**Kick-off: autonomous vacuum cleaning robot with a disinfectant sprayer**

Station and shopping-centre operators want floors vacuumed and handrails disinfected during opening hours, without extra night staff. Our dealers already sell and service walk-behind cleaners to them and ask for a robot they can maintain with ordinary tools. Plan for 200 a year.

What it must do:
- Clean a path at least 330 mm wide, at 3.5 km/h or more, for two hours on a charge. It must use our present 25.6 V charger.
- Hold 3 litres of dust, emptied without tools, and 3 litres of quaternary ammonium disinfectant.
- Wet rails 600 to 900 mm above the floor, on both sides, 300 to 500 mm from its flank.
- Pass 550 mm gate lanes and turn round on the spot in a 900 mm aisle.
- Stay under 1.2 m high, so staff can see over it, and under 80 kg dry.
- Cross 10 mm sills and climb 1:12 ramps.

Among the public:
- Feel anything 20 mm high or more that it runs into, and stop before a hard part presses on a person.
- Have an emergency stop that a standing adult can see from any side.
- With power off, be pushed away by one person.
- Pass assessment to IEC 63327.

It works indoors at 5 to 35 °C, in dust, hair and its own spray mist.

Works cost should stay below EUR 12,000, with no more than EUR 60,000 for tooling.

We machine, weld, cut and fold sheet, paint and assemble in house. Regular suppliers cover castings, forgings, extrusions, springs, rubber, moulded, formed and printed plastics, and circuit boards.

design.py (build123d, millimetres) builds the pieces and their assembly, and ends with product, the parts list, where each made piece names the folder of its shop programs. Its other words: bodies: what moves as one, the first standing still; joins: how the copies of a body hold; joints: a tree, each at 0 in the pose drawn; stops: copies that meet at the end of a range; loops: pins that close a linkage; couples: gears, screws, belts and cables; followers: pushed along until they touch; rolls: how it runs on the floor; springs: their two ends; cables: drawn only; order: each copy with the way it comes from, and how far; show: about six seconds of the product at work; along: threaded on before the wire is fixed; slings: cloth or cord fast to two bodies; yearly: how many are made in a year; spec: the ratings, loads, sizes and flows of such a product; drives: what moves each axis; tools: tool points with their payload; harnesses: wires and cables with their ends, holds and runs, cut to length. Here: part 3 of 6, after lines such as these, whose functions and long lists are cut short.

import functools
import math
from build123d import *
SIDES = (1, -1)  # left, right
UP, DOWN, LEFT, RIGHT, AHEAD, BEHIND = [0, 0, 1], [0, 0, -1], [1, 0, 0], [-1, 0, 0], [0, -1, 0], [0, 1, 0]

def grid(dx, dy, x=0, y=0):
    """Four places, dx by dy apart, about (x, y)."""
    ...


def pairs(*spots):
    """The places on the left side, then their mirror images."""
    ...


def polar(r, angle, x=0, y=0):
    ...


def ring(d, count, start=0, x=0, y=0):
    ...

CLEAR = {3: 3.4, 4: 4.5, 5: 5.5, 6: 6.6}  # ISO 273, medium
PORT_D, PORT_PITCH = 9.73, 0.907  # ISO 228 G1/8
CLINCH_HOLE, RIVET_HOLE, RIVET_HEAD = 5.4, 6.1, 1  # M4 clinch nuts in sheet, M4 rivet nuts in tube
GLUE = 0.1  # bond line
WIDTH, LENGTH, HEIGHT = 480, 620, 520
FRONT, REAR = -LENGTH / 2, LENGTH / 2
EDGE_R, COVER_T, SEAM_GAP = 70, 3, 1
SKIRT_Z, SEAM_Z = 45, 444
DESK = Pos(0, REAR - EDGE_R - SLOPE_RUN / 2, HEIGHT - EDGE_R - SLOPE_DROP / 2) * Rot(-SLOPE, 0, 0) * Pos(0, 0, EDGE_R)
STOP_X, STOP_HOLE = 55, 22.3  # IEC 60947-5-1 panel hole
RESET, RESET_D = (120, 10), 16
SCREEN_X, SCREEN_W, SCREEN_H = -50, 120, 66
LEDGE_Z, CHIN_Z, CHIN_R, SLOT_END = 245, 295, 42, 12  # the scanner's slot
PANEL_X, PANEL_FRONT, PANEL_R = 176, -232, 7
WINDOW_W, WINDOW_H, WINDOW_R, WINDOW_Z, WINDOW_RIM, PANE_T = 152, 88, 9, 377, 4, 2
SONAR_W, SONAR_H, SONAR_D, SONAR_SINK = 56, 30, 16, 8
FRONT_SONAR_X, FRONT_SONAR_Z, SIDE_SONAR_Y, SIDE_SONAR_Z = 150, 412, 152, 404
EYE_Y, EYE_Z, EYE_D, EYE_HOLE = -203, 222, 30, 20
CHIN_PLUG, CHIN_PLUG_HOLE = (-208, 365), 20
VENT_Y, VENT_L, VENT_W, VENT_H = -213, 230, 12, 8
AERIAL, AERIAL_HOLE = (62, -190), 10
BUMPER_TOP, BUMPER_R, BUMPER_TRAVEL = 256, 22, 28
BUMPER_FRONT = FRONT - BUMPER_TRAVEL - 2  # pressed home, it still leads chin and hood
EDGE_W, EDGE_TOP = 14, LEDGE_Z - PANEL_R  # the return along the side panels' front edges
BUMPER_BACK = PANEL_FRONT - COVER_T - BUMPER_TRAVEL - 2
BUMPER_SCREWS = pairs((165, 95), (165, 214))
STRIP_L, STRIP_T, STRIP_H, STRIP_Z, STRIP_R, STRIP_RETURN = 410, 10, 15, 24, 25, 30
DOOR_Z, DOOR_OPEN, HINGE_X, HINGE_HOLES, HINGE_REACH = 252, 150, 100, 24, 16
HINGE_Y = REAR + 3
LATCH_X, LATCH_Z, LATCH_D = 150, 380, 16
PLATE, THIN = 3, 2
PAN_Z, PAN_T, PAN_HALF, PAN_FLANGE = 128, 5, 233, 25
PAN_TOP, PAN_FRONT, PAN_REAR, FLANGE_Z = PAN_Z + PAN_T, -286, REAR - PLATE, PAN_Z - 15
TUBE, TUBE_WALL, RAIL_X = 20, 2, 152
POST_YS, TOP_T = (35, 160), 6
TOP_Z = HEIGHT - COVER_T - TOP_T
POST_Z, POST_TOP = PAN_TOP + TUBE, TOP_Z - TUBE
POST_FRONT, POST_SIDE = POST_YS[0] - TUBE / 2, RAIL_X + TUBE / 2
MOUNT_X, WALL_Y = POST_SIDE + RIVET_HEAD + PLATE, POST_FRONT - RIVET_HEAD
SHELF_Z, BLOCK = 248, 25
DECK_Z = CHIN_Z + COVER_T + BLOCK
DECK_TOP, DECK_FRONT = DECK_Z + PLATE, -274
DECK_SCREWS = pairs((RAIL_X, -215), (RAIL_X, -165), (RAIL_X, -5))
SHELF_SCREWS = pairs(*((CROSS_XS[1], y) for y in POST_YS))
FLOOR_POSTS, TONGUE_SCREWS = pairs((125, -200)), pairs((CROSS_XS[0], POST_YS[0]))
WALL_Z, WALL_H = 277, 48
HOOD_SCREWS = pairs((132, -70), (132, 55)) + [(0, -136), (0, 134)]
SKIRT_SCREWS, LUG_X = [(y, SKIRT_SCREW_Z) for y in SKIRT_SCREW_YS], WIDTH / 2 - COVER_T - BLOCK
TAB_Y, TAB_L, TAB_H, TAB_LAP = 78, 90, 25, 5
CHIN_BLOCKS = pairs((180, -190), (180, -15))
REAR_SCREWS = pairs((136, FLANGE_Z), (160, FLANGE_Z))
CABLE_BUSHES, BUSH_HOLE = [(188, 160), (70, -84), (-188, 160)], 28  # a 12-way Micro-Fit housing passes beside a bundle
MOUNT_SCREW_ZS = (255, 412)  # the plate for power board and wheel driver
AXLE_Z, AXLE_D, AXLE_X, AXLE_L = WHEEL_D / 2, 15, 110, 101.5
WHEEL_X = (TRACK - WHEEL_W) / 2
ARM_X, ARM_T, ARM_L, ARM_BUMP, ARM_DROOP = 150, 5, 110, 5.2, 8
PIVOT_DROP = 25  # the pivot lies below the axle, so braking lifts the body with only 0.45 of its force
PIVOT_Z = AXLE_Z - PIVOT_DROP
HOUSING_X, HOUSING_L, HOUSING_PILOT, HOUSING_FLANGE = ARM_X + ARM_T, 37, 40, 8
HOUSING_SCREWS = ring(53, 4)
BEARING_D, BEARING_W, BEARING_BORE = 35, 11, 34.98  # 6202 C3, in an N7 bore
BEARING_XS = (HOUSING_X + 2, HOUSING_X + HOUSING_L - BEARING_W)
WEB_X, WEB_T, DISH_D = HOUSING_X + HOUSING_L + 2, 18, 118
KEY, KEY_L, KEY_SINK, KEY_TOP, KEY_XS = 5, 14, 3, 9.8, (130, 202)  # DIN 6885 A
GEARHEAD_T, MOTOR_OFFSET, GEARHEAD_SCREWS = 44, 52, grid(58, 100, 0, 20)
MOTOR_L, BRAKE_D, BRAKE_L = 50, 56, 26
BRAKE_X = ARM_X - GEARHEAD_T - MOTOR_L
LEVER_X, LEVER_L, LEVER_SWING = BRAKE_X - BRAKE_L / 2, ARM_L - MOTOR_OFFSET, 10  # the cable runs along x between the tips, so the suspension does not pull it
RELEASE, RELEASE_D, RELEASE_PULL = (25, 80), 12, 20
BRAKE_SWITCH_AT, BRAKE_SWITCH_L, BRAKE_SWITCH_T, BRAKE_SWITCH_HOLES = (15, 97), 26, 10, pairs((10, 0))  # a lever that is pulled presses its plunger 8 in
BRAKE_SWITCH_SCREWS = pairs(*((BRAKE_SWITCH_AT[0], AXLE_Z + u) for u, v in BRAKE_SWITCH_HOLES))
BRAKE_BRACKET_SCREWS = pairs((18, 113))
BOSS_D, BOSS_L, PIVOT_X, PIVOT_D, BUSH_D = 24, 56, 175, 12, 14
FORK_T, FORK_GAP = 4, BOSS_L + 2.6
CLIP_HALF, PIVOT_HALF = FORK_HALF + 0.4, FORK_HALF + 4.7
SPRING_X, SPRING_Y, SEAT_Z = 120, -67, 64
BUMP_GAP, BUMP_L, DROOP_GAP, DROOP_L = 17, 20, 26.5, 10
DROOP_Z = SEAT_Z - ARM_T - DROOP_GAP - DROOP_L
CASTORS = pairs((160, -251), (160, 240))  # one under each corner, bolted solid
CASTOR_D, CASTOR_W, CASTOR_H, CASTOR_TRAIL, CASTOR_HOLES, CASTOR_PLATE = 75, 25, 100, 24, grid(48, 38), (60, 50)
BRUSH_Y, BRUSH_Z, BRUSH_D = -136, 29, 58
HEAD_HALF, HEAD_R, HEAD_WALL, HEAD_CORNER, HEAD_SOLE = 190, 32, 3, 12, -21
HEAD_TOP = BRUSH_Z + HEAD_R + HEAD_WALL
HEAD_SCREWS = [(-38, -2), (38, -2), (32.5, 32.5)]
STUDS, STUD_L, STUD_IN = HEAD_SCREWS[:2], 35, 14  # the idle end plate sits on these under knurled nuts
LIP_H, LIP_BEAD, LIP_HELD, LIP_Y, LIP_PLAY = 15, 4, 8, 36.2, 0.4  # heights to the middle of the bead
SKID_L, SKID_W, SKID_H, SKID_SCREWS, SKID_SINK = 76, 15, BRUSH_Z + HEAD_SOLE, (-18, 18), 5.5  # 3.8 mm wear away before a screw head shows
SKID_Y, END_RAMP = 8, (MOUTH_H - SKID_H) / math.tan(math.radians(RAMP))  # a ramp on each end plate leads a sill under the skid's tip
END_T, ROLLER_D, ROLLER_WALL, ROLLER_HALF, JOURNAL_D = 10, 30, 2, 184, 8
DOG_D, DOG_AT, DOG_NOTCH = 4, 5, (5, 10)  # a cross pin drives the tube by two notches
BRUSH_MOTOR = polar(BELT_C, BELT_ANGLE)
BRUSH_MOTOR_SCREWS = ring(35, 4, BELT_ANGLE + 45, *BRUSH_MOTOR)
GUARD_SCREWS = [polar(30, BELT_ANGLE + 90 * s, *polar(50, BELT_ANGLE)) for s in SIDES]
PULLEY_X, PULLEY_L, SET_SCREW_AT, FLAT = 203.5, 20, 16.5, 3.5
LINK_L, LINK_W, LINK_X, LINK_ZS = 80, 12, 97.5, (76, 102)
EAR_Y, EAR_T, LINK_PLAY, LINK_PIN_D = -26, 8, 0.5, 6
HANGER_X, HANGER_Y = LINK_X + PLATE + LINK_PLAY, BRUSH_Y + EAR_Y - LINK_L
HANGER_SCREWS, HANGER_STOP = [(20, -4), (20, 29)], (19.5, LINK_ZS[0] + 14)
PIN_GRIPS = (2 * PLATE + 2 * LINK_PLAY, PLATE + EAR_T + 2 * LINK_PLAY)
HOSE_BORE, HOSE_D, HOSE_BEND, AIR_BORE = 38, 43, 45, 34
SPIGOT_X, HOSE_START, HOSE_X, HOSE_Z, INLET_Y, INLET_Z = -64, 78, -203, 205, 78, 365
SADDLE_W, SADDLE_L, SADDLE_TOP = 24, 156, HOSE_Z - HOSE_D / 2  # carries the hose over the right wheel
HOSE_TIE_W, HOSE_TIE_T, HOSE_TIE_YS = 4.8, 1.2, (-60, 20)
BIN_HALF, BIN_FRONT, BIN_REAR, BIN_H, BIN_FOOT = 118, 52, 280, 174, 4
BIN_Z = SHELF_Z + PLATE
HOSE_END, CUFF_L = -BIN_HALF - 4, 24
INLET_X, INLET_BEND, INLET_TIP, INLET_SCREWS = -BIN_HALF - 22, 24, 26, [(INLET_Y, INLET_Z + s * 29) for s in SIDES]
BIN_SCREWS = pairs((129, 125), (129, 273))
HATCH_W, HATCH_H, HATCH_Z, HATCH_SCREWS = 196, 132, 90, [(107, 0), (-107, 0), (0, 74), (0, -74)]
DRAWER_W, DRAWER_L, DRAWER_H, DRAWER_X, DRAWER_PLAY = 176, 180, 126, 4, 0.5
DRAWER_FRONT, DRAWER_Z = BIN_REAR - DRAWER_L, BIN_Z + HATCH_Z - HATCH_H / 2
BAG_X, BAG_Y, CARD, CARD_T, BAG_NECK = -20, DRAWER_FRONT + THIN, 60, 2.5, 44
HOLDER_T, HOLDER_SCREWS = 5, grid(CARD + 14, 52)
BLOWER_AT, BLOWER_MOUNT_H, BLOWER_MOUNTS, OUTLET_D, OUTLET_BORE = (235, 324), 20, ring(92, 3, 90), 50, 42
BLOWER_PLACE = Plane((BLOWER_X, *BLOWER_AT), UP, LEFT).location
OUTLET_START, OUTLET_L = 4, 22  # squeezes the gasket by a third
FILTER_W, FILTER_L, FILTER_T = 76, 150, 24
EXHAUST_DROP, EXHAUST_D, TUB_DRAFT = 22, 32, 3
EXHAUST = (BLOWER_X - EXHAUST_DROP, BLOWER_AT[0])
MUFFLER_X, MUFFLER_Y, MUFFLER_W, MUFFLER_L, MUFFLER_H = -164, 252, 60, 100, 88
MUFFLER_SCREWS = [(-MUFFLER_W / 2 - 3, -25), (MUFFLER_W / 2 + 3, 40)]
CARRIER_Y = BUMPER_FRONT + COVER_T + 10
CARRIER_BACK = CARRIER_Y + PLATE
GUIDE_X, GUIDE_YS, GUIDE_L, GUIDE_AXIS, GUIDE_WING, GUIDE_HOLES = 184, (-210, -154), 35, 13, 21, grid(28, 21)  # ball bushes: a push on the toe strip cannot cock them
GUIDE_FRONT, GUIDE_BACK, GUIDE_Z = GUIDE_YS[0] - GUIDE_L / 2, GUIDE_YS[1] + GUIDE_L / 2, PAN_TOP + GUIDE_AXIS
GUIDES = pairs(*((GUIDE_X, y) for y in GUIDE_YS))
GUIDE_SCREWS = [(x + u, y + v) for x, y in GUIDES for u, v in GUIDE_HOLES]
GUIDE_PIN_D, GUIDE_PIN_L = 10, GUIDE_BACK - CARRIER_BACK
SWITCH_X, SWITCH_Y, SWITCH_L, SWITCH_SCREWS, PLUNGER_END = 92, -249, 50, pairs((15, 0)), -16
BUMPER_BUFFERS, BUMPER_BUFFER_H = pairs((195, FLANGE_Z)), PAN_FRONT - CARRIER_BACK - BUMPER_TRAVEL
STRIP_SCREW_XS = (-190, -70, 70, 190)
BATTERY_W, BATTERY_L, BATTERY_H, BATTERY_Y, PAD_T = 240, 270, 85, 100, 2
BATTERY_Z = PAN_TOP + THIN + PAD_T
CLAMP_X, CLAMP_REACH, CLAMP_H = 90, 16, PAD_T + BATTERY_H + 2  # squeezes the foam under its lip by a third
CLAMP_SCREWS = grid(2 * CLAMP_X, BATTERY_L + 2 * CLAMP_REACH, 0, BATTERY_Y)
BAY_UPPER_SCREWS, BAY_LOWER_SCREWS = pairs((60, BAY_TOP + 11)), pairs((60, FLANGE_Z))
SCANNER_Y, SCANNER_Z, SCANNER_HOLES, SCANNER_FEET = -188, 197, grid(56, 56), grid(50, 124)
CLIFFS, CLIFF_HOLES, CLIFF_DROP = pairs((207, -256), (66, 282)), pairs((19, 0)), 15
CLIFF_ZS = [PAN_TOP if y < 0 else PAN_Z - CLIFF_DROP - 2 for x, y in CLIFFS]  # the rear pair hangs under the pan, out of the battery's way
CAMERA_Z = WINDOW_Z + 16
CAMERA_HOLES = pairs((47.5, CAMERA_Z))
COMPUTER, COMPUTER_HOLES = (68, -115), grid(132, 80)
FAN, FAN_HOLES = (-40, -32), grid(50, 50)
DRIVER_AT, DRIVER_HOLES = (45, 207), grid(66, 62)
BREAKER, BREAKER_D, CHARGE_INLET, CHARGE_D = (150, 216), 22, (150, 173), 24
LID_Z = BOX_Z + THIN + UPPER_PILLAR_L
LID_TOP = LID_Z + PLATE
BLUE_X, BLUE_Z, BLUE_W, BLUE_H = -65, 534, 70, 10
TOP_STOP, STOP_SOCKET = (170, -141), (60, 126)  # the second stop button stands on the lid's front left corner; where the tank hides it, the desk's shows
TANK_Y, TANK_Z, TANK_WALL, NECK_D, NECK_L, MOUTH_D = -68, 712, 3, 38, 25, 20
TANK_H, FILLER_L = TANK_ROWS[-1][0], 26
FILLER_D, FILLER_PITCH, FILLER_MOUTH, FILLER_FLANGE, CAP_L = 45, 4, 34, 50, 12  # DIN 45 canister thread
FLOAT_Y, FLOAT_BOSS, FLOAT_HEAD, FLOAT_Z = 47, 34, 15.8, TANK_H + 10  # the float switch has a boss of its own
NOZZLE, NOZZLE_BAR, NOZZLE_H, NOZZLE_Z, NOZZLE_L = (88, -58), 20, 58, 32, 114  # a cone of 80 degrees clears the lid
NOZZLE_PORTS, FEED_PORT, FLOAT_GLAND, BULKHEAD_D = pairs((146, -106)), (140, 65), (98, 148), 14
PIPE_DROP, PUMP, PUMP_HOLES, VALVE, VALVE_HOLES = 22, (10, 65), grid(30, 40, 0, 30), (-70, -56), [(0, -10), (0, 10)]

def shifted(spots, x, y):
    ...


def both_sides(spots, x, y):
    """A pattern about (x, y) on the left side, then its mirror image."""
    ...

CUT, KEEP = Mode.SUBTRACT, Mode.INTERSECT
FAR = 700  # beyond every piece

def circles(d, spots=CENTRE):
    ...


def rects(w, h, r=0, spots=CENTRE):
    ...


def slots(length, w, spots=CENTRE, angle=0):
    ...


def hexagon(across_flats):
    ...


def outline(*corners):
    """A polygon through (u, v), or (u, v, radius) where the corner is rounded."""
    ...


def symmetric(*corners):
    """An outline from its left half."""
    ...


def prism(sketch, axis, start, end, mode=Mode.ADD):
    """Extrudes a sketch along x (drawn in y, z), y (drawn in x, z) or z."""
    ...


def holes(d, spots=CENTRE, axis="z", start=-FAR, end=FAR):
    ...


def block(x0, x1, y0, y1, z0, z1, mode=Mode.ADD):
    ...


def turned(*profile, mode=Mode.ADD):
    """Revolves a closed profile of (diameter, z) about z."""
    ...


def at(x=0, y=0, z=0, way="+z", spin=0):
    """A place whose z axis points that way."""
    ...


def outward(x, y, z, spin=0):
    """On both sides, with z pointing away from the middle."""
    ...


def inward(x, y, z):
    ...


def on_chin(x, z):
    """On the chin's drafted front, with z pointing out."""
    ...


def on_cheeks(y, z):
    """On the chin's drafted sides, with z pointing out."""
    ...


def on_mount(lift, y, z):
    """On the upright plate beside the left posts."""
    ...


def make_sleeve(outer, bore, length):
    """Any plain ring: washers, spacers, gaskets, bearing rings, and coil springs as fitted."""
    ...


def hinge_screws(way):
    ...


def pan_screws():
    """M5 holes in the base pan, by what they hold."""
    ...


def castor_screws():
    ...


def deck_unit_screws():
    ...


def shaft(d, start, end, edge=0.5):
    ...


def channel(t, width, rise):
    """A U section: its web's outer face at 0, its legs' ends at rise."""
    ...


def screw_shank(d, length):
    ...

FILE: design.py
def make_suction_hose():
    corners = [(SPIGOT_X, BRUSH_Y, HOSE_START + CUFF_L), (SPIGOT_X, BRUSH_Y, HOSE_Z), (HOSE_X, BRUSH_Y, HOSE_Z), (HOSE_X, INLET_Y, HOSE_Z), (HOSE_X, INLET_Y, INLET_Z),
               (HOSE_END - CUFF_L, INLET_Y, INLET_Z)]
    with BuildPart() as hose:
        with BuildLine() as path:
            FilletPolyline(*corners, radius=HOSE_BEND)
        with BuildSketch(Plane(corners[0])):
            Circle(HOSE_D / 2)
            Circle(HOSE_BORE / 2, mode=CUT)
        sweep(path=path.wire())
    return hose.part


def make_hose_cuff():
    with BuildPart() as cuff:
        prism(circles(HOSE_D), "z", 0, CUFF_L)
        prism(circles(HOSE_D + 4), "z", CUFF_L - 3, CUFF_L + 10)
        holes(HOSE_BORE - 0.4)
        holes(HOSE_D + GLUE, start=CUFF_L)
    return cuff.part


def make_hose_clip():
    with BuildPart() as clip:
        add(make_sleeve(HOSE_D + 1.6, HOSE_D, 9))
        block(-9, 9, HOSE_D / 2 + 0.2, HOSE_D / 2 + 8, 0, 9)
    return clip.part


def make_hose_tie():
    """Drawn tight round the hose and its saddle; about the hose's axis."""
    half, drop = SADDLE_W / 2, HOSE_D / 2 + THIN
    tangent = math.degrees(math.acos(HOSE_D / 2 / math.hypot(half, drop)) - math.atan2(drop, half))
    with BuildSketch() as inside:
        Circle(HOSE_D / 2)
        add(symmetric((half, -drop), polar(HOSE_D / 2, tangent)))
    with BuildSketch() as strap:
        add(inside.sketch)
        offset(amount=HOSE_TIE_T)
        add(inside.sketch, mode=CUT)
    with BuildPart() as tie:
        prism(strap.sketch, "y", -HOSE_TIE_W / 2, HOSE_TIE_W / 2)
        block(-4, 4, -4, 4, HOSE_D / 2 + 0.2, HOSE_D / 2 + 6)
    return tie.part


def make_dust_bag():
    """About its collar, and as the drawer shapes it."""
    x, half, floor = DRAWER_X - BAG_X, DRAWER_W / 2 - THIN - 1, DRAWER_Z + THIN - INLET_Z
    with BuildPart() as bag:
        block(x - half, x + half, 8, DRAWER_L - 2 * THIN - 1, floor, floor + DRAWER_H - THIN)
        fillet(bag.edges(), 8)
        offset(amount=-0.8, mode=CUT)
        prism(circles(BAG_NECK), "y", CARD_T, 8.4)
        holes(BAG_NECK - 1.6, axis="y", end=10)
        prism(rects(CARD, CARD, 4), "y", 0, CARD_T)
        holes(HOSE_BORE - 1, axis="y", end=10)
    return bag.part


def make_fine_filter():
    """About its spigot, which lies near one end."""
    y = (FILTER_L - FILTER_W) / 2
    with BuildPart() as cassette:
        prism(rects(FILTER_W, FILTER_L, 3, [(0, y)]), "z", 0, FILTER_T)
        prism(circles(OUTLET_BORE), "z", -10, 0)
        holes(OUTLET_BORE - 4, end=2)
        prism(rects(FILTER_W - 8, FILTER_L - 8, 0, [(0, y)]), "z", 1.5, 8, CUT)
        prism(rects(FILTER_W - 8, 3, 0, [(0, y + 7 * k) for k in range(-9, 10)]), "z", 8, FILTER_T, CUT)
    return cassette.part


def make_blower():
    with BuildPart() as case:
        turned((0, 0), (114, 0), (120, -3), (120, -41), (114, -44), (70, -44), (70, -80), (64, -83), (0, -83))
        prism(circles(EXHAUST_D, [(0, -EXHAUST_DROP)]), "x", -80, -50)
        holes(112, start=-40, end=-13)
        holes(EXHAUST_D - 4, [(0, -EXHAUST_DROP)], "x", end=-52)
        holes(OUTLET_D - 12, start=-20)
        holes(8.1, start=-78)
        holes(31, start=-72.2, end=-49.8)
        holes(4, BLOWER_MOUNTS, start=-11)
    return case.part


def make_blower_impeller():
    with BuildPart() as impeller:
        turned((0, -77), (8, -77), (8, -72), (30, -72), (30, -50), (8, -50), (8, -36), (96, -36), (96, -34), (14, -34), (8, -26), (0, -26))
        for angle in range(0, 360, 40):
            prism(slots(32, 1.5, [polar(33, angle)], angle + 45), "z", -34, -17)
        turned((40, -17), (96, -17), (96, -15.5), (40, -15.5))
    return impeller.part


def make_battery():
    with BuildPart() as pack:
        prism(rects(BATTERY_W, BATTERY_L, 8), "z", 0, BATTERY_H)
        fillet(pack.edges().group_by(Axis.Z)[-1], 4)
        prism(Pos(0, BATTERY_L / 2 + 30) * channel(3, 86, -30), "z", BATTERY_H / 2 - 10, BATTERY_H / 2 + 10)  # strap handle
    return pack.part


def make_laser_scanner():
    with BuildPart() as scanner:
        prism(rects(80, 80, 8), "z", 0, 54)
        turned((0, 54), (60, 54), (72, 86), (76, 86), (76, 93), (72, 95), (0, 95))
        holes(4, SCANNER_HOLES, end=8)
    return scanner.part


def make_depth_camera():
    with BuildPart() as camera:
        prism(slots(124, 29), "z", 0, 26)
        holes(11, [(x, 0) for x in (-47.5, -12, 18, 47.5)], start=25)
        holes(4, [(x, 0) for x, z in CAMERA_HOLES], end=7)
    return camera.part


def finned_case(w, length, height, fins):
    prism(rects(w, length, 4), "z", 0, height)
    prism(rects(4, length, 0, [(8 * (k - (fins - 1) / 2), 0) for k in range(fins)]), "z", height - 7, height, CUT)


def make_computer():
    with BuildPart() as computer:
        finned_case(118, 110, 52, 13)
        prism(rects(144, 96, 4), "z", 0, 2)
        holes(CLEAR[4], COMPUTER_HOLES)
    return computer.part


def make_wheel_driver():
    with BuildPart() as driver:
        finned_case(90, 54, 34, 9)
        prism(rects(80, 70, 3), "z", 0, 3)
        holes(CLEAR[3], DRIVER_HOLES)
    return driver.part


def make_cooling_fan():
    with BuildPart() as fan:
        prism(rects(60, 60, 4), "z", 0, 25)
        holes(57)
        holes(CLEAR[4], FAN_HOLES)
        prism(circles(26), "z", 0, 23)
        for size in ((58, 3), (3, 58)):
            prism(rects(*size), "z", 0, 3)
        for angle in range(0, 360, 72):
            with Locations(Rot(0, 0, angle) * Pos(18, 0, 14) * Rot(45, 0, 0)):
                Box(17, 18, 1.2)
    return fan.part


def make_cliff_sensor():
    with BuildPart() as sensor:
        prism(rects(30, 14, 1), "z", 0, 13)
        prism(slots(46, 8), "z", 0, 2)
        prism(circles(8, pairs((7, 0))), "z", -2, 0)
        holes(3.2, CLIFF_HOLES)
    return sensor.part


def make_side_sensor():
    with BuildPart() as sensor:
        turned((0, -18), (EYE_HOLE - 0.3, -18), (EYE_HOLE - 0.3, 0), (EYE_D, 0), (EYE_D - 2, 2), (14, 3), (0, 3))
    return sensor.part


def make_aerial():
    with BuildPart() as aerial:
        turned((0, -10), (AERIAL_HOLE - 0.3, -10), (AERIAL_HOLE - 0.3, 0), (18, 0), (15, 18), (11, 21), (0, 21))
    return aerial.part


def make_bumper_guide():
    """A linear ball bush in its block."""
    axis = [(0, GUIDE_AXIS)]
    with BuildPart() as guide:
        prism(symmetric((20, 0), (20, GUIDE_WING), (8.5, GUIDE_WING), (6.5, 2 * GUIDE_AXIS)), "y", -GUIDE_L / 2, GUIDE_L / 2)
        holes(19, axis, "y", start=GUIDE_L / 2 - 3)
        holes(19, axis, "y", end=3 - GUIDE_L / 2)
        holes(GUIDE_PIN_D + 0.04, axis, "y")
        holes(4.3, GUIDE_HOLES)
    return guide.part


def make_bumper_buffer():
    with BuildPart() as buffer:
        turned((0, 0), (20, 0), (17, BUMPER_BUFFER_H), (0, BUMPER_BUFFER_H))
        screw_shank(6, 15)
    return buffer.part


def make_bumper_switch():
    with BuildPart() as switch:
        prism(rects(42, SWITCH_L, 3), "z", 0, 12)
        holes(CLEAR[4], SWITCH_SCREWS)
        holes(5.1, [(0, 6)], "y", end=0)
        holes(8.2, [(0, 6)], "y", PLUNGER_END - 2, PLUNGER_END + BUMPER_TRAVEL + 4.5)
    return switch.part


def make_switch_plunger():
    with BuildPart() as plunger:
        prism(circles(5, [(0, 6)]), "y", CARRIER_BACK - SWITCH_Y, PLUNGER_END)
        prism(circles(8, [(0, 6)]), "y", PLUNGER_END - 1.5, PLUNGER_END + 0.5)
    return plunger.part


def make_brake_switch():
    """About its middle; the plunger comes out along z."""
    half = BRAKE_SWITCH_L / 2
    with BuildPart() as switch:
        prism(rects(28, BRAKE_SWITCH_L, 2), "y", -BRAKE_SWITCH_T / 2, BRAKE_SWITCH_T / 2)
        holes(3.2, BRAKE_SWITCH_HOLES, "y")
        holes(4.1, start=0)
        holes(6.2, start=half - 15, end=half - 2)
    return switch.part


def make_brake_switch_plunger():
    end, tip = BRAKE_SWITCH_L / 2 - 4.5, LEVER_X - 1.5 - BRAKE_SWITCH_AT[0]
    with BuildPart() as plunger:
        turned((0, end), (6, end), (6, end + 2), (4, end + 2), (4, tip - 1), (2, tip), (0, tip))
    return plunger.part


def make_stop_button():
    with BuildPart() as body:
        turned((0, -20), (22, -20), (22, 0), (29.5, 0), (29.5, 9), (26, 11), (0, 11))
        holes(14.1, start=-5)
    return body.part


def make_stop_button_head():
    with BuildPart() as head:
        turned((0, 0), (14, 0), (14, 16), (28, 16), (40, 21), (40, 27), (34, 32), (18, 35), (0, 35))
    return head.part


def make_contact_block():
    with BuildPart() as contacts:
        prism(rects(38, 28, 2), "z", -47, -14)
        holes(22, start=-20)
    return contacts.part


def make_reset_button():
    with BuildPart() as body:
        turned((0, -26), (RESET_D - 2, -26), (RESET_D - 2, -15), (RESET_D, -15), (RESET_D, 0), (RESET_D + 2, 0), (RESET_D + 2, 1.2), (RESET_D, 2), (0, 2))
        holes(12.2, start=-5)
    return body.part


def make_reset_button_head():
    with BuildPart() as head:
        shaft(12, -2.5, 2.3, 0.3)
    return head.part


def make_touch_screen():
    with BuildPart() as screen:
        prism(rects(SCREEN_W + 12, SCREEN_H + 12, 8), "z", 0, 3)
        prism(rects(SCREEN_W - 1, SCREEN_H - 1, 5), "z", -22, 0)
        prism(rects(96, 55), "z", 2.6, 3, CUT)
    return screen.part


def make_breaker():
    with BuildPart() as breaker:
        prism(rects(36, 46, 3), "z", -40, 0)
        prism(circles(BREAKER_D), "z", 0, 9)
        prism(rects(5, 18, 2), "z", 9, 16)
    return breaker.part


def make_panel_socket(d, length, collar):
    with BuildPart() as socket:
        turned((0, -length), (d, -length), (d, 0), (d + 6, 0), (d + 6, 3), (d - 1, 3), (d - 1, collar), (0, collar))
        holes(1.5, ring(d / 3, 4), start=collar - 4)
    return socket.part


def make_hinge_leaf(way):
    """About the pin: the frame's leaf (way -1) has the pin and a stop for the open door, the door's leaf (way 1) the middle knuckle."""
    with BuildPart() as leaf:
        prism(rects(40, 20.5, 2, [(0, way * 13.75)]), "y", -3, 0)
        for start, end in ((-20, -10.1), (10.1, 20)) if way < 0 else ((-10, 10),):
            prism(circles(6), "x", start, end)
            prism(rects(3, 6, 0, [(-1.5, way * 3)]), "x", start, end)
        if way < 0:
            prism(circles(3), "x", -20, 20)
            prism(outline((0, -6), (0, -14), polar(12, 90 - DOOR_OPEN), polar(6, 90 - DOOR_OPEN)), "x", -6, 6)
        else:
            holes(3.06, axis="x")
        holes(CLEAR[4], pairs((HINGE_HOLES / 2, way * HINGE_REACH)), "y")
    return leaf.part


def make_latch_housing():
    with BuildPart() as housing:
        turned((10.1, -8), (LATCH_D, -8), (LATCH_D, 0), (22, 0), (20, 2), (10.1, 2))
    return housing.part


def make_latch_knob():
    with BuildPart() as knob:
        turned((0, -8.1), (10, -8.1), (10, 2.1), (16, 2.1), (16, 4), (0, 4))
        prism(slots(22, 4), "z", 4, 12)
        prism(rects(6, 6), "z", -10.1, -8.1)
    return knob.part


def make_latch_cam():
    with BuildPart() as cam:
        prism(slots(51, 14, [(18.5, 0)]), "z", -10.1, -8.1)
        prism(rects(6, 6), "z", -FAR, 0, CUT)
    return cam.part


def make_blue_lamp():
    with BuildPart() as lamp:
        prism(rects(BLUE_W + 4, BLUE_H + 4, 3), "z", 0, 2)
        prism(rects(BLUE_W - 0.4, BLUE_H - 0.4, 2), "z", -10, 0)
    return lamp.part


def port_stud():
    turned((0, -6), (PORT_D, -6), (PORT_D, 0), (0, 0))
    prism(hexagon(13), "z", 0, 5)


def make_push_in_fitting():
    with BuildPart() as fitting:
        port_stud()
        turned((0, 5), (11.8, 5), (11.8, 16.5), (8, 16.5), (8, 17.5), (11, 17.5), (11, 19), (0, 19))
        holes(4.5)
    return fitting.part


def make_spray_nozzle():
    with BuildPart() as nozzle:
        port_stud()
        turned((0, 5), (15, 5), (15, 30), (10, 33), (10, NOZZLE_L - 16), (14, NOZZLE_L - 16), (14, NOZZLE_L - 6), (6, NOZZLE_L), (0, NOZZLE_L))
        holes(4.5, end=NOZZLE_L - 6)
        holes(1.5)
    return nozzle.part


def make_bulkhead_elbow():
    with BuildPart() as elbow:
        prism(hexagon(17), "z", 0, 4)
        turned((0, -PIPE_DROP - 6), (12, -PIPE_DROP - 6), (12, -12), (BULKHEAD_D, -12), (BULKHEAD_D, 4), (12, 4), (12, 14), (0, 14))
        prism(circles(9, [(0, -PIPE_DROP)]), "x", -5.3, 0)
        holes(4.5, start=-PIPE_DROP - 2)
        holes(4.5, [(0, -PIPE_DROP)], "x", end=0)
    return elbow.part


def make_pump():
    """Hangs under z = 0; the ports lie along x."""
    with BuildPart() as pump:
        prism(rects(42, 42, 6, [(0, -PIPE_DROP)]), "y", -14, 20)
        prism(circles(32, [(0, -PIPE_DROP)]), "y", 20, 70)
        prism(rects(42, 54, 3, [(0, 30)]), "z", -9, 0)
        prism(circles(12, [(0, -PIPE_DROP)]), "x", -35, 0)
        holes(4.5, [(0, -PIPE_DROP)], "x")
        holes(PORT_D, [(0, -PIPE_DROP)], "x", start=13)
        holes(4, PUMP_HOLES, start=-7)
    return pump.part


def make_strainer():
    with BuildPart() as strainer:
        port_stud()
        turned((0, 5), (24, 5), (24, 34), (12, 38), (12, 48), (0, 48))
        holes(4.5)
        holes(19, start=8, end=31)
    return strainer.part


def make_spray_valve():
    """Hangs under z = 0; it takes the liquid from +y and gives it to both sides."""
    tee = NOZZLE_PORTS[0][1] - VALVE[1]
    with BuildPart() as valve:
        prism(rects(24, 36, 2), "z", -32, 0)
        prism(rects(28, 26, 4, [(0, -18)]), "x", -48, -12)  # coil
        prism(circles(12, [(0, -PIPE_DROP)]), "y", tee, 32)
        prism(circles(13, [(tee, -PIPE_DROP)]), "x", -18, 18)
        holes(4.5, [(0, -PIPE_DROP)], "y", start=tee)
        holes(4.6, [(tee, -PIPE_DROP)], "x")
        holes(4, VALVE_HOLES, start=-7)
    return valve.part


def make_tank_cap():
    """About the mouth of the neck."""
    with BuildPart() as cap:
        turned((FILLER_D, -CAP_L), (FILLER_D + 7, -CAP_L), (FILLER_D + 7, 2), (FILLER_D + 5, 3), (0, 3), (0, 0), (FILLER_D, 0))
        holes(4, ring(FILLER_D + 9, 18))
        holes(1.5)  # vent
    return cap.part


def make_filler_neck():
    with BuildPart() as neck:
        turned((FILLER_MOUTH - 4, -TANK_WALL), (FILLER_MOUTH - 0.2, -TANK_WALL), (FILLER_MOUTH - 0.2, 0), (FILLER_FLANGE, 0), (FILLER_FLANGE, TANK_WALL), (FILLER_D, TANK_WALL),
               (FILLER_D, FILLER_L), (FILLER_D - 8, FILLER_L), (FILLER_D - 8, 2 * TANK_WALL), (FILLER_MOUTH - 4, 0))
    return neck.part


def make_float_switch():
    """About the top of its grommet."""
    with BuildPart() as switch:
        turned((0, -200), (8, -200), (8, -198), (14, -197), (14, -172), (6, -171), (6, -14), (13, -14), (FLOAT_HEAD, -10), (FLOAT_HEAD, 0), (22, 0), (22, 3), (8, 3), (8, 10), (0, 10))
    return switch.part


# ---------------------------------------------------------------- where the copies go

def spread(spots, z, way="+z"):
    return [at(x, y, z, way) for x, y in spots]


def by_side(*left_and_right):
    """All the left places first, then the right ones."""
    return [place for side in zip(*left_and_right) for place in side]


def on_axle(x):
    return outward(x, 0, AXLE_Z)


def on_head(x, y=0, z=0):
    return Plane.YZ.offset(x).location * Pos(BRUSH_Y + y, BRUSH_Z + z)


def head_ends(x):
    return [on_head(x), on_head(-x) * Rot(0, 180, 0)]


def on_links(facing, x, y):
    return by_side(*(facing(x, y, z) for z in LINK_ZS))


CLAMP_PLACES = [at(x, y, PAN_TOP + THIN, spin=0 if y > 0 else 180) for x, y in grid(2 * CLAMP_X, BATTERY_L, 0, BATTERY_Y)]
CUFF_PLACES = [at(HOSE_END, INLET_Y, INLET_Z, "-x"), at(SPIGOT_X, BRUSH_Y, HOSE_START)]
STOP_PLACES = [DESK * at(STOP_X), at(*TOP_STOP, LID_TOP, spin=90)]
SONAR_PLACES = [on_chin(s * FRONT_SONAR_X, FRONT_SONAR_Z) for s in SIDES] + outward(WIDTH / 2, SIDE_SONAR_Y, SIDE_SONAR_Z, 90)

BIN_TOP = BIN_Z + BIN_H
TIE_MOUNTS = {  # the copy it sticks on, place, that face's direction, the bundle's direction and diameter
    "battery": ("Mounting plate-1", (MOUNT_X, 193, 195), LEFT, BEHIND, 11),
    "charging 1": ("Post-2", (RAIL_X, POST_YS[1] + TUBE / 2, 185), BEHIND, UP, 3),
    "charging 2": ("Post-2", (RAIL_X, POST_YS[1] + TUBE / 2, 275), BEHIND, UP, 3),
    "motors 1": ("Base pan-1", (-10, 160, PAN_Z), DOWN, LEFT, 6),
    "motors 2": ("Base pan-1", (130, 160, PAN_Z), DOWN, LEFT, 8),
    "motors 3": ("Mounting plate-1", (MOUNT_X, 140, 188), LEFT, BEHIND, 8),
    "blower 1": ("Cross tube-2", (-110, POST_YS[1] + TUBE / 2, 237), BEHIND, LEFT, 8),
    "blower 2": ("Cross tube-2", (-10, POST_YS[1] + TUBE / 2, 237), BEHIND, LEFT, 8),
    "blower 3": ("Cross tube-2", (90, POST_YS[1] + TUBE / 2, 237), BEHIND, LEFT, 8),
    "blower 4": ("Shelf-1", (180, 212, SHELF_Z), DOWN, LEFT, 8),
    "front 1": ("Wheel driver-1", (182, 0, 207), AHEAD, LEFT, 6),
    "front 2": ("Bottom rail-1", (RAIL_X, -70, POST_Z), UP, BEHIND, 6),
    "front 3": ("Bottom rail-1", (RAIL_X, -125, POST_Z), UP, BEHIND, 4),
    "front 4": ("Base pan-1", (30, -203, PAN_TOP), UP, LEFT, 2),
    "front 5": ("Base pan-1", (-30, -203, PAN_TOP), UP, LEFT, 2),
    "trunk 1": ("Mounting plate-1", (MOUNT_X, 35, 372), LEFT, BEHIND, 7),
    "trunk 2": ("Upper deck-1", (125, -8, DECK_TOP), UP, LEFT, 7),
    "trunk 3": ("Upper deck-1", (25, -8, DECK_TOP), UP, LEFT, 6),
    "left sonar": ("Mounting plate-1", (MOUNT_X, 100, 404), LEFT, BEHIND, 2),
    "stop": ("Mounting plate-1", (MOUNT_X, 188, 408), LEFT, UP, 5),
    "top stop": ("Dust chamber-1", (90, 150, BIN_TOP), UP, LEFT, 3.5),
    "brakes 1": ("Base pan-1", (45, 140, PAN_Z), DOWN, LEFT, 3.5),
    "brakes 2": ("Base pan-1", (135, 182, PAN_Z), DOWN, LEFT, 3.5),
    "brakes 3": ("Post-2", (RAIL_X, POST_YS[1] - TUBE / 2, 195), AHEAD, UP, 3.5),
    "brakes 4": ("Post-2", (RAIL_X, POST_YS[1] - TUBE / 2, 335), AHEAD, UP, 3.5),
    "range 1": ("Upper deck-1", (-155, -80, DECK_TOP), UP, BEHIND, 5.5),
    "range 2": ("Bottom rail-2", (-RAIL_X, -30, POST_Z), UP, BEHIND, 4),
    "range 3": ("Bottom rail-2", (-RAIL_X, -160, POST_Z), UP, BEHIND, 4),
    "range 4": ("Base pan-1", (-80, -185, PAN_TOP), UP, LEFT, 3),
    "range 5": ("Base pan-1", (60, -185, PAN_TOP), UP, LEFT, 3),
    "range 6": ("Bottom rail-1", (RAIL_X, -185, POST_Z), UP, LEFT, 3),
    "range 7": ("Base pan-1", (-175, 85, PAN_TOP), UP, BEHIND, 3),
    "range 8": ("Base pan-1", (-130, 182, PAN_Z), DOWN, LEFT, 3),
    "range 9": ("Base pan-1", (-30, 210, PAN_Z), DOWN, BEHIND, 3),
    "post 1": ("Post-3", (-POST_SIDE, POST_YS[0], 310), RIGHT, UP, 5),
    "post 2": ("Post-3", (-POST_SIDE, POST_YS[0], 205), RIGHT, UP, 5),
    "post 3": ("Post-3", (-POST_SIDE, POST_YS[0], 404), RIGHT, BEHIND, 2),
    "post 4": ("Post-3", (-RAIL_X, POST_FRONT + TUBE, 300), BEHIND, UP, 5),
    "lamps 1": ("Upper deck-1", (-30, -228, DECK_TOP), UP, LEFT, 2),
    "lamps 2": ("Upper deck-1", (110, -228, DECK_TOP), UP, LEFT, 2),
    "sonars 1": ("Upper deck-1", (-110, -248, DECK_TOP), UP, LEFT, 2),
    "sonars 2": ("Upper deck-1", (-30, -248, DECK_TOP), UP, LEFT, 2),
    "sonars 3": ("Upper deck-1", (110, -248, DECK_TOP), UP, LEFT, 2),
    "lookouts": ("Upper deck-1", (-5, -238, DECK_TOP), UP, BEHIND, 3),
    "network": ("Dust chamber floor-1", (-60, BIN_FRONT, 365), AHEAD, LEFT, 5),
    "screen 1": ("Dust chamber-1", (10, 140, BIN_TOP), UP, BEHIND, 4),
    "screen 2": ("Dust chamber-1", (40, 65, BIN_TOP), UP, BEHIND, 4),
    "sprayer 1": ("Upper deck-1", (-100, -20, DECK_TOP), UP, BEHIND, 5),
    "sprayer 2": ("Dust chamber-1", (-80, 65, BIN_TOP), UP, BEHIND, 5),
    "pump": ("Sprayer lid-1", (55, 40, LID_Z), DOWN, BEHIND, 2.5),
    "valve": ("Sprayer lid-1", (-10, -20, LID_Z), DOWN, LEFT, 2.5),
    "float": ("Sprayer lid-1", (105, 90, LID_Z), DOWN, BEHIND, 2),
}

PLACES = {
    # Covers
    "Hood": [at()],
    "Chin": [at()],
    "Left side panel": [at()],
    "Right side panel": [at()],
    "Bumper cover": [at()],
    "Service door": [at()],
    "Rear panel": [at(y=PAN_REAR)],
    "Battery hatch": [at(y=REAR)],
    "Battery hatch nut": [at(x, PAN_REAR, z, "-y") for x, z in BAY_UPPER_SCREWS],
    "Battery hatch screw": [at(x, REAR + THIN, z, "+y") for x, z in BAY_UPPER_SCREWS + BAY_LOWER_SCREWS],
    "Corner lens": [at(), at(y=(WIDTH - LENGTH) / 2, spin=-90) * at(y=(LENGTH - WIDTH) / 2)],
    "Window bezel": [on_chin(0, WINDOW_Z)],
    "Camera window": [on_chin(0, WINDOW_Z)],
    "Sonar bezel": SONAR_PLACES,
    "Sonar": [p * at(z=-SONAR_SINK, way="-z") for p in SONAR_PLACES],
    "Side sensor": outward(WIDTH / 2 + GLUE, EYE_Y, EYE_Z),
    "Chin plug": on_cheeks(*CHIN_PLUG),
    "Vent grille": [at(0, VENT_Y, HEIGHT)],
    "Aerial": [at(*AERIAL, HEIGHT + GLUE)],
    "Cover block": by_side(*(outward(LUG_X, *p) for p in SKIRT_SCREWS)) + spread(CHIN_BLOCKS, DECK_Z - BLOCK),
    "Panel tab": spread(pairs((WIDTH / 2 - 1.5 * COVER_T, TAB_Y)), SEAM_Z + TAB_LAP - TAB_H / 2),
    "Panel edge": spread(pairs(((WIDTH - EDGE_W) / 2, PANEL_FRONT - GLUE - COVER_T / 2)), SKIRT_Z),
    "Skirt screw": by_side(*(outward(WIDTH / 2 + GLUE, *p) for p in SKIRT_SCREWS)),
    "Chin screw": spread(CHIN_BLOCKS, CHIN_Z, "-z"),
    "Hood screw": spread(HOOD_SCREWS, HEIGHT),
    "Rear panel screw": [at(x, REAR, z, "+y") for x, z in REAR_SCREWS],
    "Hinge frame leaf": [at(s * HINGE_X, HINGE_Y, DOOR_Z) for s in SIDES],
    "Hinge door leaf": [at(s * HINGE_X, HINGE_Y, DOOR_Z) for s in SIDES],
    "Hinge screw": [at(x, HINGE_Y, z, "+y") for x, z in hinge_screws(-1)],
    "Hinge nut": [at(x, PAN_REAR, z, "-y") for x, z in hinge_screws(-1)],
    "Door screw": [at(x, HINGE_Y, z, "+y") for x, z in hinge_screws(1)],
    "Door nut": [at(x, REAR - COVER_T, z, "-y") for x, z in hinge_screws(1)],
    "Latch housing": [at(LATCH_X, REAR, LATCH_Z, "+y")],
    "Latch knob": [at(LATCH_X, REAR, LATCH_Z, "+y")],
    "Latch cam": [at(LATCH_X, REAR, LATCH_Z, "+y")],
    "Latch nut": [at(LATCH_X, REAR - COVER_T, LATCH_Z, "-y")],
    "Stop button": STOP_PLACES,
    "Stop button head": STOP_PLACES,
    "Stop button nut": [p * at(z=-COVER_T, way="-z") for p in STOP_PLACES],
    "Stop button contacts": STOP_PLACES,
    "Reset button": [DESK * at(*RESET)],
    "Reset button head": [DESK * at(*RESET)],
    "Reset button nut": [DESK * at(*RESET, -COVER_T, "-z")],
    "Touch screen": [DESK * at(SCREEN_X, 0, GLUE)],
    # Frame
    "Base pan": [at(z=PAN_Z)],
    "Bottom rail": spread(pairs((RAIL_X, 0)), PAN_TOP + TUBE / 2),
    "Post": spread(pairs(*((RAIL_X, y) for y in POST_YS)), POST_Z),
    "Cross tube": [at(0, y, SHELF_Z - RIVET_HEAD - TUBE / 2) for y in POST_YS],
    "Nose rail": spread(pairs((RAIL_X, 0)), DECK_Z - RIVET_HEAD - TUBE / 2),
    "Top rail": spread(pairs((RAIL_X, 0)), TOP_Z - TUBE / 2),
    "Top plate": [at(z=TOP_Z)],
    "Skirt lug": by_side(*(inward(LUG_X, *p) for p in SKIRT_SCREWS)),
    "Hose saddle": [at(HOSE_X, 0, SADDLE_TOP)],
    "Rail rivet nut": spread(SHELF_SCREWS + TONGUE_SCREWS, SHELF_Z - RIVET_HEAD) + spread(DECK_SCREWS, DECK_Z - RIVET_HEAD),
    "Front rivet nut": spread(pairs((RAIL_X, POST_FRONT)), WALL_Z, "-y"),
    "Side rivet nut": [at(POST_SIDE, y, z, "+x") for y in POST_YS for z in MOUNT_SCREW_ZS],
    "Shelf": [at(z=SHELF_Z)],
    "Shelf nut": spread(BIN_SCREWS, SHELF_Z, "-z"),
    "Shelf screw": spread(SHELF_SCREWS, BIN_Z),
    "Slot floor": [at(z=SHELF_Z)],
    "Bumper cheek": [at(y=BUMPER_BACK + BUMPER_TRAVEL / 2 - 1, spin=spin) for spin in (0, 180)],
    "Floor standoff": spread(FLOOR_POSTS, PAN_TOP),
    "Slot floor screw": spread(FLOOR_POSTS, SHELF_Z + THIN),
    "Slot tongue screw": spread(TONGUE_SCREWS, SHELF_Z + THIN),
    "Slot wall": [at(0, WALL_Y, WALL_Z)],
    "Slot wall screw": [at(s * RAIL_X, WALL_Y - THIN, WALL_Z, "-y") for s in SIDES],
    "Upper deck": [at(z=DECK_Z)],
    "Deck nut": spread(deck_unit_screws(), DECK_Z, "-z"),
    "Chin nut": spread(CHIN_BLOCKS, DECK_TOP),
    "Deck screw": spread(DECK_SCREWS, DECK_TOP),
    "Mounting plate": [at(MOUNT_X - PLATE)],
    "Mounting plate screw": [on_mount(0, y, z) for y in POST_YS for z in MOUNT_SCREW_ZS],
    "Cable bush": spread(CABLE_BUSHES, PAN_Z),
    # Castors
    "Castor block": spread(CASTORS, CASTOR_H),
    "Castor plate": spread(CASTORS, CASTOR_H),
    "Castor fork": spread(CASTORS, CASTOR_H),
    "Castor wheel": spread(shifted(CASTORS, 0, CASTOR_TRAIL), CASTOR_D / 2, "+x"),
    "Castor screw": spread(castor_screws(), CASTOR_H - 2, "-z"),
    # Drive modules
    "Left arm": [at(ARM_X, 0, AXLE_Z)],
    "Right arm": [at(-ARM_X, 0, AXLE_Z)],
    "Pivot boss": outward(PIVOT_X - BOSS_L / 2, ARM_L, PIVOT_Z),
    "Outer pivot bush": outward(PIVOT_X + BOSS_L / 2, ARM_L, PIVOT_Z),
    "Inner pivot bush": inward(PIVOT_X - BOSS_L / 2, ARM_L, PIVOT_Z),
    "Pivot fork": spread(pairs((PIVOT_X, ARM_L)), PIVOT_Z),
    "Pivot block": spread(pairs((PIVOT_X, ARM_L)), PAN_Z - PIVOT_DROP),
    "Pivot fork screw": spread(pan_screws()["fork"], PAN_Z - PIVOT_DROP - FORK_T, "-z"),
    "Pivot pin": outward(PIVOT_X, ARM_L, PIVOT_Z),
    "Pivot circlip": by_side(outward(PIVOT_X + CLIP_HALF, ARM_L, PIVOT_Z), inward(PIVOT_X - CLIP_HALF, ARM_L, PIVOT_Z)),
    "Suspension spring": spread(pairs((SPRING_X, SPRING_Y)), SEAT_Z),
    "Spring guide": spread(pairs((SPRING_X, SPRING_Y)), SEAT_Z + BUMP_GAP + BUMP_L),
    "Spring rod": spread(pairs((SPRING_X, SPRING_Y)), DROOP_Z),
    "Spring rod screw": spread(pairs((SPRING_X, SPRING_Y)), PAN_TOP),
    "Spring rod washer": spread(pairs((SPRING_X, SPRING_Y)), DROOP_Z, "-z"),
    "Droop stop screw, thread lock": spread(pairs((SPRING_X, SPRING_Y)), DROOP_Z - 2, "-z"),
    "Bump buffer": spread(pairs((SPRING_X, SPRING_Y)), SEAT_Z + BUMP_GAP),
    "Droop buffer": spread(pairs((SPRING_X, SPRING_Y)), DROOP_Z),
    "Bearing housing": on_axle(HOUSING_X),
    "Housing screw": [p * at(u, v) for p in on_axle(HOUSING_X + HOUSING_FLANGE) for u, v in HOUSING_SCREWS],
    "Wheel bearing outer ring": by_side(*(on_axle(x) for x in BEARING_XS)),
    "Wheel bearing inner ring": by_side(*(on_axle(x) for x in BEARING_XS)),
    "Bearing spacer": on_axle(BEARING_XS[0] + BEARING_W),
    "Axle": on_axle(AXLE_X),
    "Axle key": [p * at(y=AXLE_D / 2 - KEY_SINK) for p in by_side(*(on_axle(x) for x in KEY_XS))],
    "Hub shim": on_axle(WEB_X - 2),
    "Wheel hub": [p * at(spin=90) for p in on_axle(WHEEL_X)],
    "Tyre": on_axle(WHEEL_X),
    "Hub washer": on_axle(WEB_X + WEB_T),
    "Hub screw, thread lock": on_axle(WEB_X + WEB_T + 2),
    "Gearhead": on_axle(ARM_X),
    "Gearhead output": on_axle(ARM_X),
    "Wheel motor": inward(ARM_X - GEARHEAD_T, MOTOR_OFFSET, AXLE_Z),
    "Wheel brake": inward(BRAKE_X, MOTOR_OFFSET, AXLE_Z),
    "Brake lever": inward(LEVER_X, MOTOR_OFFSET, AXLE_Z),
    "Wheel encoder": inward(BRAKE_X - BRAKE_L, MOTOR_OFFSET, AXLE_Z),
    "Gearhead screw": [p * at(u, v) for p in on_axle(HOUSING_X) for u, v in GEARHEAD_SCREWS],
    "Release bush": [at(RELEASE[0], REAR, RELEASE[1], "+y")],
    "Release knob": [at(RELEASE[0], REAR, RELEASE[1], "+y")],
    "Release nut": [at(RELEASE[0], PAN_REAR, RELEASE[1], "-y")],
    "Brake switch bracket": [at()],
    "Brake bracket screw": spread(BRAKE_BRACKET_SCREWS, PAN_Z - PLATE, "-z"),
    "Brake switch": outward(*BRAKE_SWITCH_AT, AXLE_Z),
    "Brake switch plunger": outward(*BRAKE_SWITCH_AT, AXLE_Z),
    "Brake switch screw": [at(x, BRAKE_SWITCH_AT[1] + BRAKE_SWITCH_T / 2, z, "+y") for x, z in BRAKE_SWITCH_SCREWS],
    # Floor head
    "Floor head": [at(0, BRUSH_Y, BRUSH_Z)],
    "Head ear": spread(pairs((LINK_X - LINK_PLAY - EAR_T / 2, BRUSH_Y)), BRUSH_Z),
    "Head spigot": [at(SPIGOT_X, BRUSH_Y, HEAD_TOP)],
    "Drive end plate": [on_head(HEAD_HALF)],
    "Idle end plate": head_ends(HEAD_HALF)[1:],
    "End plate screw": [on_head(HEAD_HALF + END_T, *p) for p in HEAD_SCREWS],
    "End plate stud, thread lock": [at(STUD_IN - STUD_L - HEAD_HALF, BRUSH_Y + y, BRUSH_Z + z, "-x") for y, z in STUDS],
    "End plate nut": [at(-HEAD_HALF - END_T, BRUSH_Y + y, BRUSH_Z + z, "-x") for y, z in STUDS],
    "Head skid": [at(s * (HEAD_HALF + END_T / 2), BRUSH_Y + SKID_Y, spin=90 - 90 * s) for s in SIDES],
    "Head skid screw": spread(pairs(*((HEAD_HALF + END_T / 2, BRUSH_Y + SKID_Y + y) for y in SKID_SCREWS)), SKID_SINK, "-z"),
    "Head lip": [at(0, BRUSH_Y + LIP_Y, SKID_H + LIP_HELD - LIP_H)],
    "Roller tube": [on_head(0)],
    "Bristles": [on_head(0)],
    "Drive stub": [on_head(ROLLER_HALF)],
    "Roller drive pin": [on_head(ROLLER_HALF - DOG_AT) * at(-ROLLER_D / 2, way="+x")],
    "Idle stub": head_ends(ROLLER_HALF)[1:],
    "Roller bearing outer ring": head_ends(HEAD_HALF),
    "Roller bearing inner ring": head_ends(HEAD_HALF),
    "Felt seal": head_ends(HEAD_HALF - 3),
    "Brush motor": [on_head(HEAD_HALF, *BRUSH_MOTOR)],
    "Brush motor rotor": [on_head(HEAD_HALF, *BRUSH_MOTOR)],
    "Brush motor screw": [on_head(HEAD_HALF + END_T, *p) for p in BRUSH_MOTOR_SCREWS],
    "Roller pulley": [on_head(PULLEY_X)],
    "Motor pulley": [on_head(PULLEY_X, *BRUSH_MOTOR)],
    "Pulley set screw": [at(PULLEY_X + SET_SCREW_AT, BRUSH_Y + y, BRUSH_Z + z + FLAT + 5) for y, z in ((0, 0), BRUSH_MOTOR)],
    "Brush belt": [on_head(PULLEY_X)],
    "Belt guard": [on_head(HEAD_HALF + END_T)],
    "Belt guard screw": [on_head(HEAD_HALF + END_T + 3, *p) for p in GUARD_SCREWS],
    "Left hanger": [at(HANGER_X, HANGER_Y, PAN_Z)],
    "Right hanger": [at(-HANGER_X, HANGER_Y, PAN_Z)],
    "Hanger screw": spread(pan_screws()["hanger"], PAN_Z - PLATE, "-z"),
    "Link stop screw": inward(HANGER_X, HANGER_Y + HANGER_STOP[0], HANGER_STOP[1]),
    "Link stop nut": outward(HANGER_X + PLATE, HANGER_Y + HANGER_STOP[0], HANGER_STOP[1]),
    "Head link": on_links(outward, LINK_X, HANGER_Y),
    "Hanger pin": on_links(inward, HANGER_X + PLATE, HANGER_Y),
    "Hanger pin clip": on_links(inward, LINK_X - LINK_PLAY, HANGER_Y),
    "Head pin": on_links(outward, HANGER_X - PIN_GRIPS[1], HANGER_Y + LINK_L),
    "Head pin clip": on_links(outward, HANGER_X, HANGER_Y + LINK_L),
    # Air path
    "Suction hose": [at()],
    "Hose cuff": CUFF_PLACES,
    "Hose clip": [p * at(z=4) for p in CUFF_PLACES],
    "Hose tie": [at(HOSE_X, y, HOSE_Z) for y in HOSE_TIE_YS],
    "Dust chamber": [at(z=BIN_Z)],
    "Dust chamber floor": [at(z=BIN_Z)],
    "Drawer guide": [at(DRAWER_X, 0, DRAWER_Z - THIN)],
    "Bag drawer": [at(DRAWER_X, DRAWER_FRONT + DRAWER_L / 2, DRAWER_Z)],
    "Collar holder": [at(BAG_X, BAG_Y, INLET_Z)],
    "Collar holder nut": [at(x, DRAWER_FRONT, z, "-y") for x, z in shifted(HOLDER_SCREWS, BAG_X, INLET_Z)],
    "Collar holder screw": [at(x, BAG_Y + HOLDER_T, z, "+y") for x, z in shifted(HOLDER_SCREWS, BAG_X, INLET_Z)],
    "Inlet elbow": [at(z=INLET_Z)],
    "Inlet elbow screw": [at(-BIN_HALF, y, z, "-x") for y, z in INLET_SCREWS],
    "Outlet tube": [BLOWER_PLACE * at(z=OUTLET_START)],
    "Dust chamber screw": spread(BIN_SCREWS, BIN_Z + THIN),
    "Dust lid nut": [at(x, BIN_REAR - THIN, BIN_Z + HATCH_Z + z, "-y") for x, z in HATCH_SCREWS],
    "Dust lid gasket": [at(0, BIN_REAR - 1, BIN_Z + HATCH_Z)],
    "Dust lid": [at(0, BIN_REAR + 2, BIN_Z + HATCH_Z)],
    "Dust lid screw": [at(x, BIN_REAR + 7, BIN_Z + HATCH_Z + z, "+y") for x, z in HATCH_SCREWS],
    "Dust bag": [at(BAG_X, BAG_Y, INLET_Z)],
    "Fine filter": [BLOWER_PLACE * at(z=OUTLET_START + OUTLET_L)],
    "Blower": [BLOWER_PLACE],
    "Blower impeller": [BLOWER_PLACE],
    "Blower gasket": [BLOWER_PLACE],
    "Blower mount": [BLOWER_PLACE * at(u, v) for u, v in BLOWER_MOUNTS],
    "Blower screw": [BLOWER_PLACE * at(u, v, BLOWER_MOUNT_H + THIN) for u, v in BLOWER_MOUNTS],
    "Muffler": [at(MUFFLER_X, MUFFLER_Y, SHELF_Z)],
    "Muffler lining": [at(MUFFLER_X, MUFFLER_Y, SHELF_Z - MUFFLER_H + THIN)],
    "Muffler collar": [at(*EXHAUST, BIN_Z)],
    "Muffler screw": spread(shifted(MUFFLER_SCREWS, MUFFLER_X, MUFFLER_Y), BIN_Z),
    # Bumper
    "Bumper carrier": [at(y=CARRIER_Y)],
    "Bumper nut": [at(x, CARRIER_BACK, z, "+y") for x, z in BUMPER_SCREWS],
    "Bumper standoff": [at(x, CARRIER_Y, z, "-y") for x, z in BUMPER_SCREWS],
    "Bumper cover screw": [at(x, BUMPER_FRONT, z, "-y") for x, z in BUMPER_SCREWS],
    "Toe strip": [at(0, CARRIER_Y - STRIP_T / 2, STRIP_Z + STRIP_H / 2)],
    "Toe rubber": [at(0, BUMPER_FRONT + 6, STRIP_Z - 4)],
    "Toe strip screw, thread lock": [at(x, CARRIER_BACK, STRIP_Z + STRIP_H / 2, "+y") for x in STRIP_SCREW_XS],
    "Bumper guide": spread(GUIDES, PAN_TOP),
    "Bumper guide screw": spread(GUIDE_SCREWS, PAN_TOP + GUIDE_WING),
    "Bumper pin": spread(pairs((GUIDE_X, GUIDE_BACK)), GUIDE_Z, "-y"),
    "Bumper pin screw, thread lock": spread(pairs((GUIDE_X, CARRIER_Y)), GUIDE_Z, "-y"),
    "Bumper pin washer": spread(pairs((GUIDE_X, GUIDE_BACK)), GUIDE_Z, "+y"),
    "Bumper stop screw": spread(pairs((GUIDE_X, GUIDE_BACK + 2)), GUIDE_Z, "+y"),
    "Bumper spring seat": spread(pairs((GUIDE_X, GUIDE_FRONT)), GUIDE_Z, "-y"),
    "Bumper spring": spread(pairs((GUIDE_X, GUIDE_FRONT - 2)), GUIDE_Z, "-y"),
    "Bumper buffer": [at(x, PAN_FRONT, z, "-y") for x, z in BUMPER_BUFFERS],
    "Bumper switch": spread(pairs((SWITCH_X, SWITCH_Y)), PAN_TOP),
    "Bumper switch plunger": spread(pairs((SWITCH_X, SWITCH_Y)), PAN_TOP),
    "Bumper switch screw": spread(both_sides(SWITCH_SCREWS, SWITCH_X, SWITCH_Y), PAN_TOP + 12),
    # Electrics
    "Battery tray": [at(0, BATTERY_Y, PAN_TOP)],
    "Battery pad": [at(0, BATTERY_Y, PAN_TOP + THIN)],
    "Battery": [at(0, BATTERY_Y, BATTERY_Z)],
    "Battery clamp": CLAMP_PLACES,
    "Clamp pad": [p * at(z=CLAMP_H) for p in CLAMP_PLACES],
    "Battery clamp screw": spread(CLAMP_SCREWS, PAN_TOP + 2 * THIN),
    "Main switch": [at(BREAKER[0], PAN_REAR, BREAKER[1], "+y")],
    "Main switch nut": [at(BREAKER[0], REAR, BREAKER[1], "+y")],
    "Charge inlet": [at(CHARGE_INLET[0], REAR, CHARGE_INLET[1], "+y")],
    "Charge inlet nut": [at(CHARGE_INLET[0], PAN_REAR, CHARGE_INLET[1], "-y")],
    "Scanner bracket": [at(0, SCANNER_Y, SCANNER_Z)],
    "Scanner bracket screw": spread(pan_screws()["scanner"], PAN_TOP + THIN),
    "Laser scanner": [at(0, SCANNER_Y, SCANNER_Z)],
    "Scanner screw": spread(shifted(SCANNER_HOLES, 0, SCANNER_Y), SCANNER_Z - THIN, "-z"),
    "Cliff sensor": [at(x, y, z) for (x, y), z in zip(CLIFFS, CLIFF_ZS)],
    "Cliff sensor standoff": spread(both_sides(CLIFF_HOLES, *CLIFFS[1]), PAN_Z, "-z"),
    "Cliff sensor screw": spread(both_sides(CLIFF_HOLES, *CLIFFS[0]), PAN_TOP + 2) + spread(both_sides(CLIFF_HOLES, *CLIFFS[1]), CLIFF_ZS[1], "-z"),
    "Depth camera": [at(0, DECK_FRONT, CAMERA_Z, "-y")],
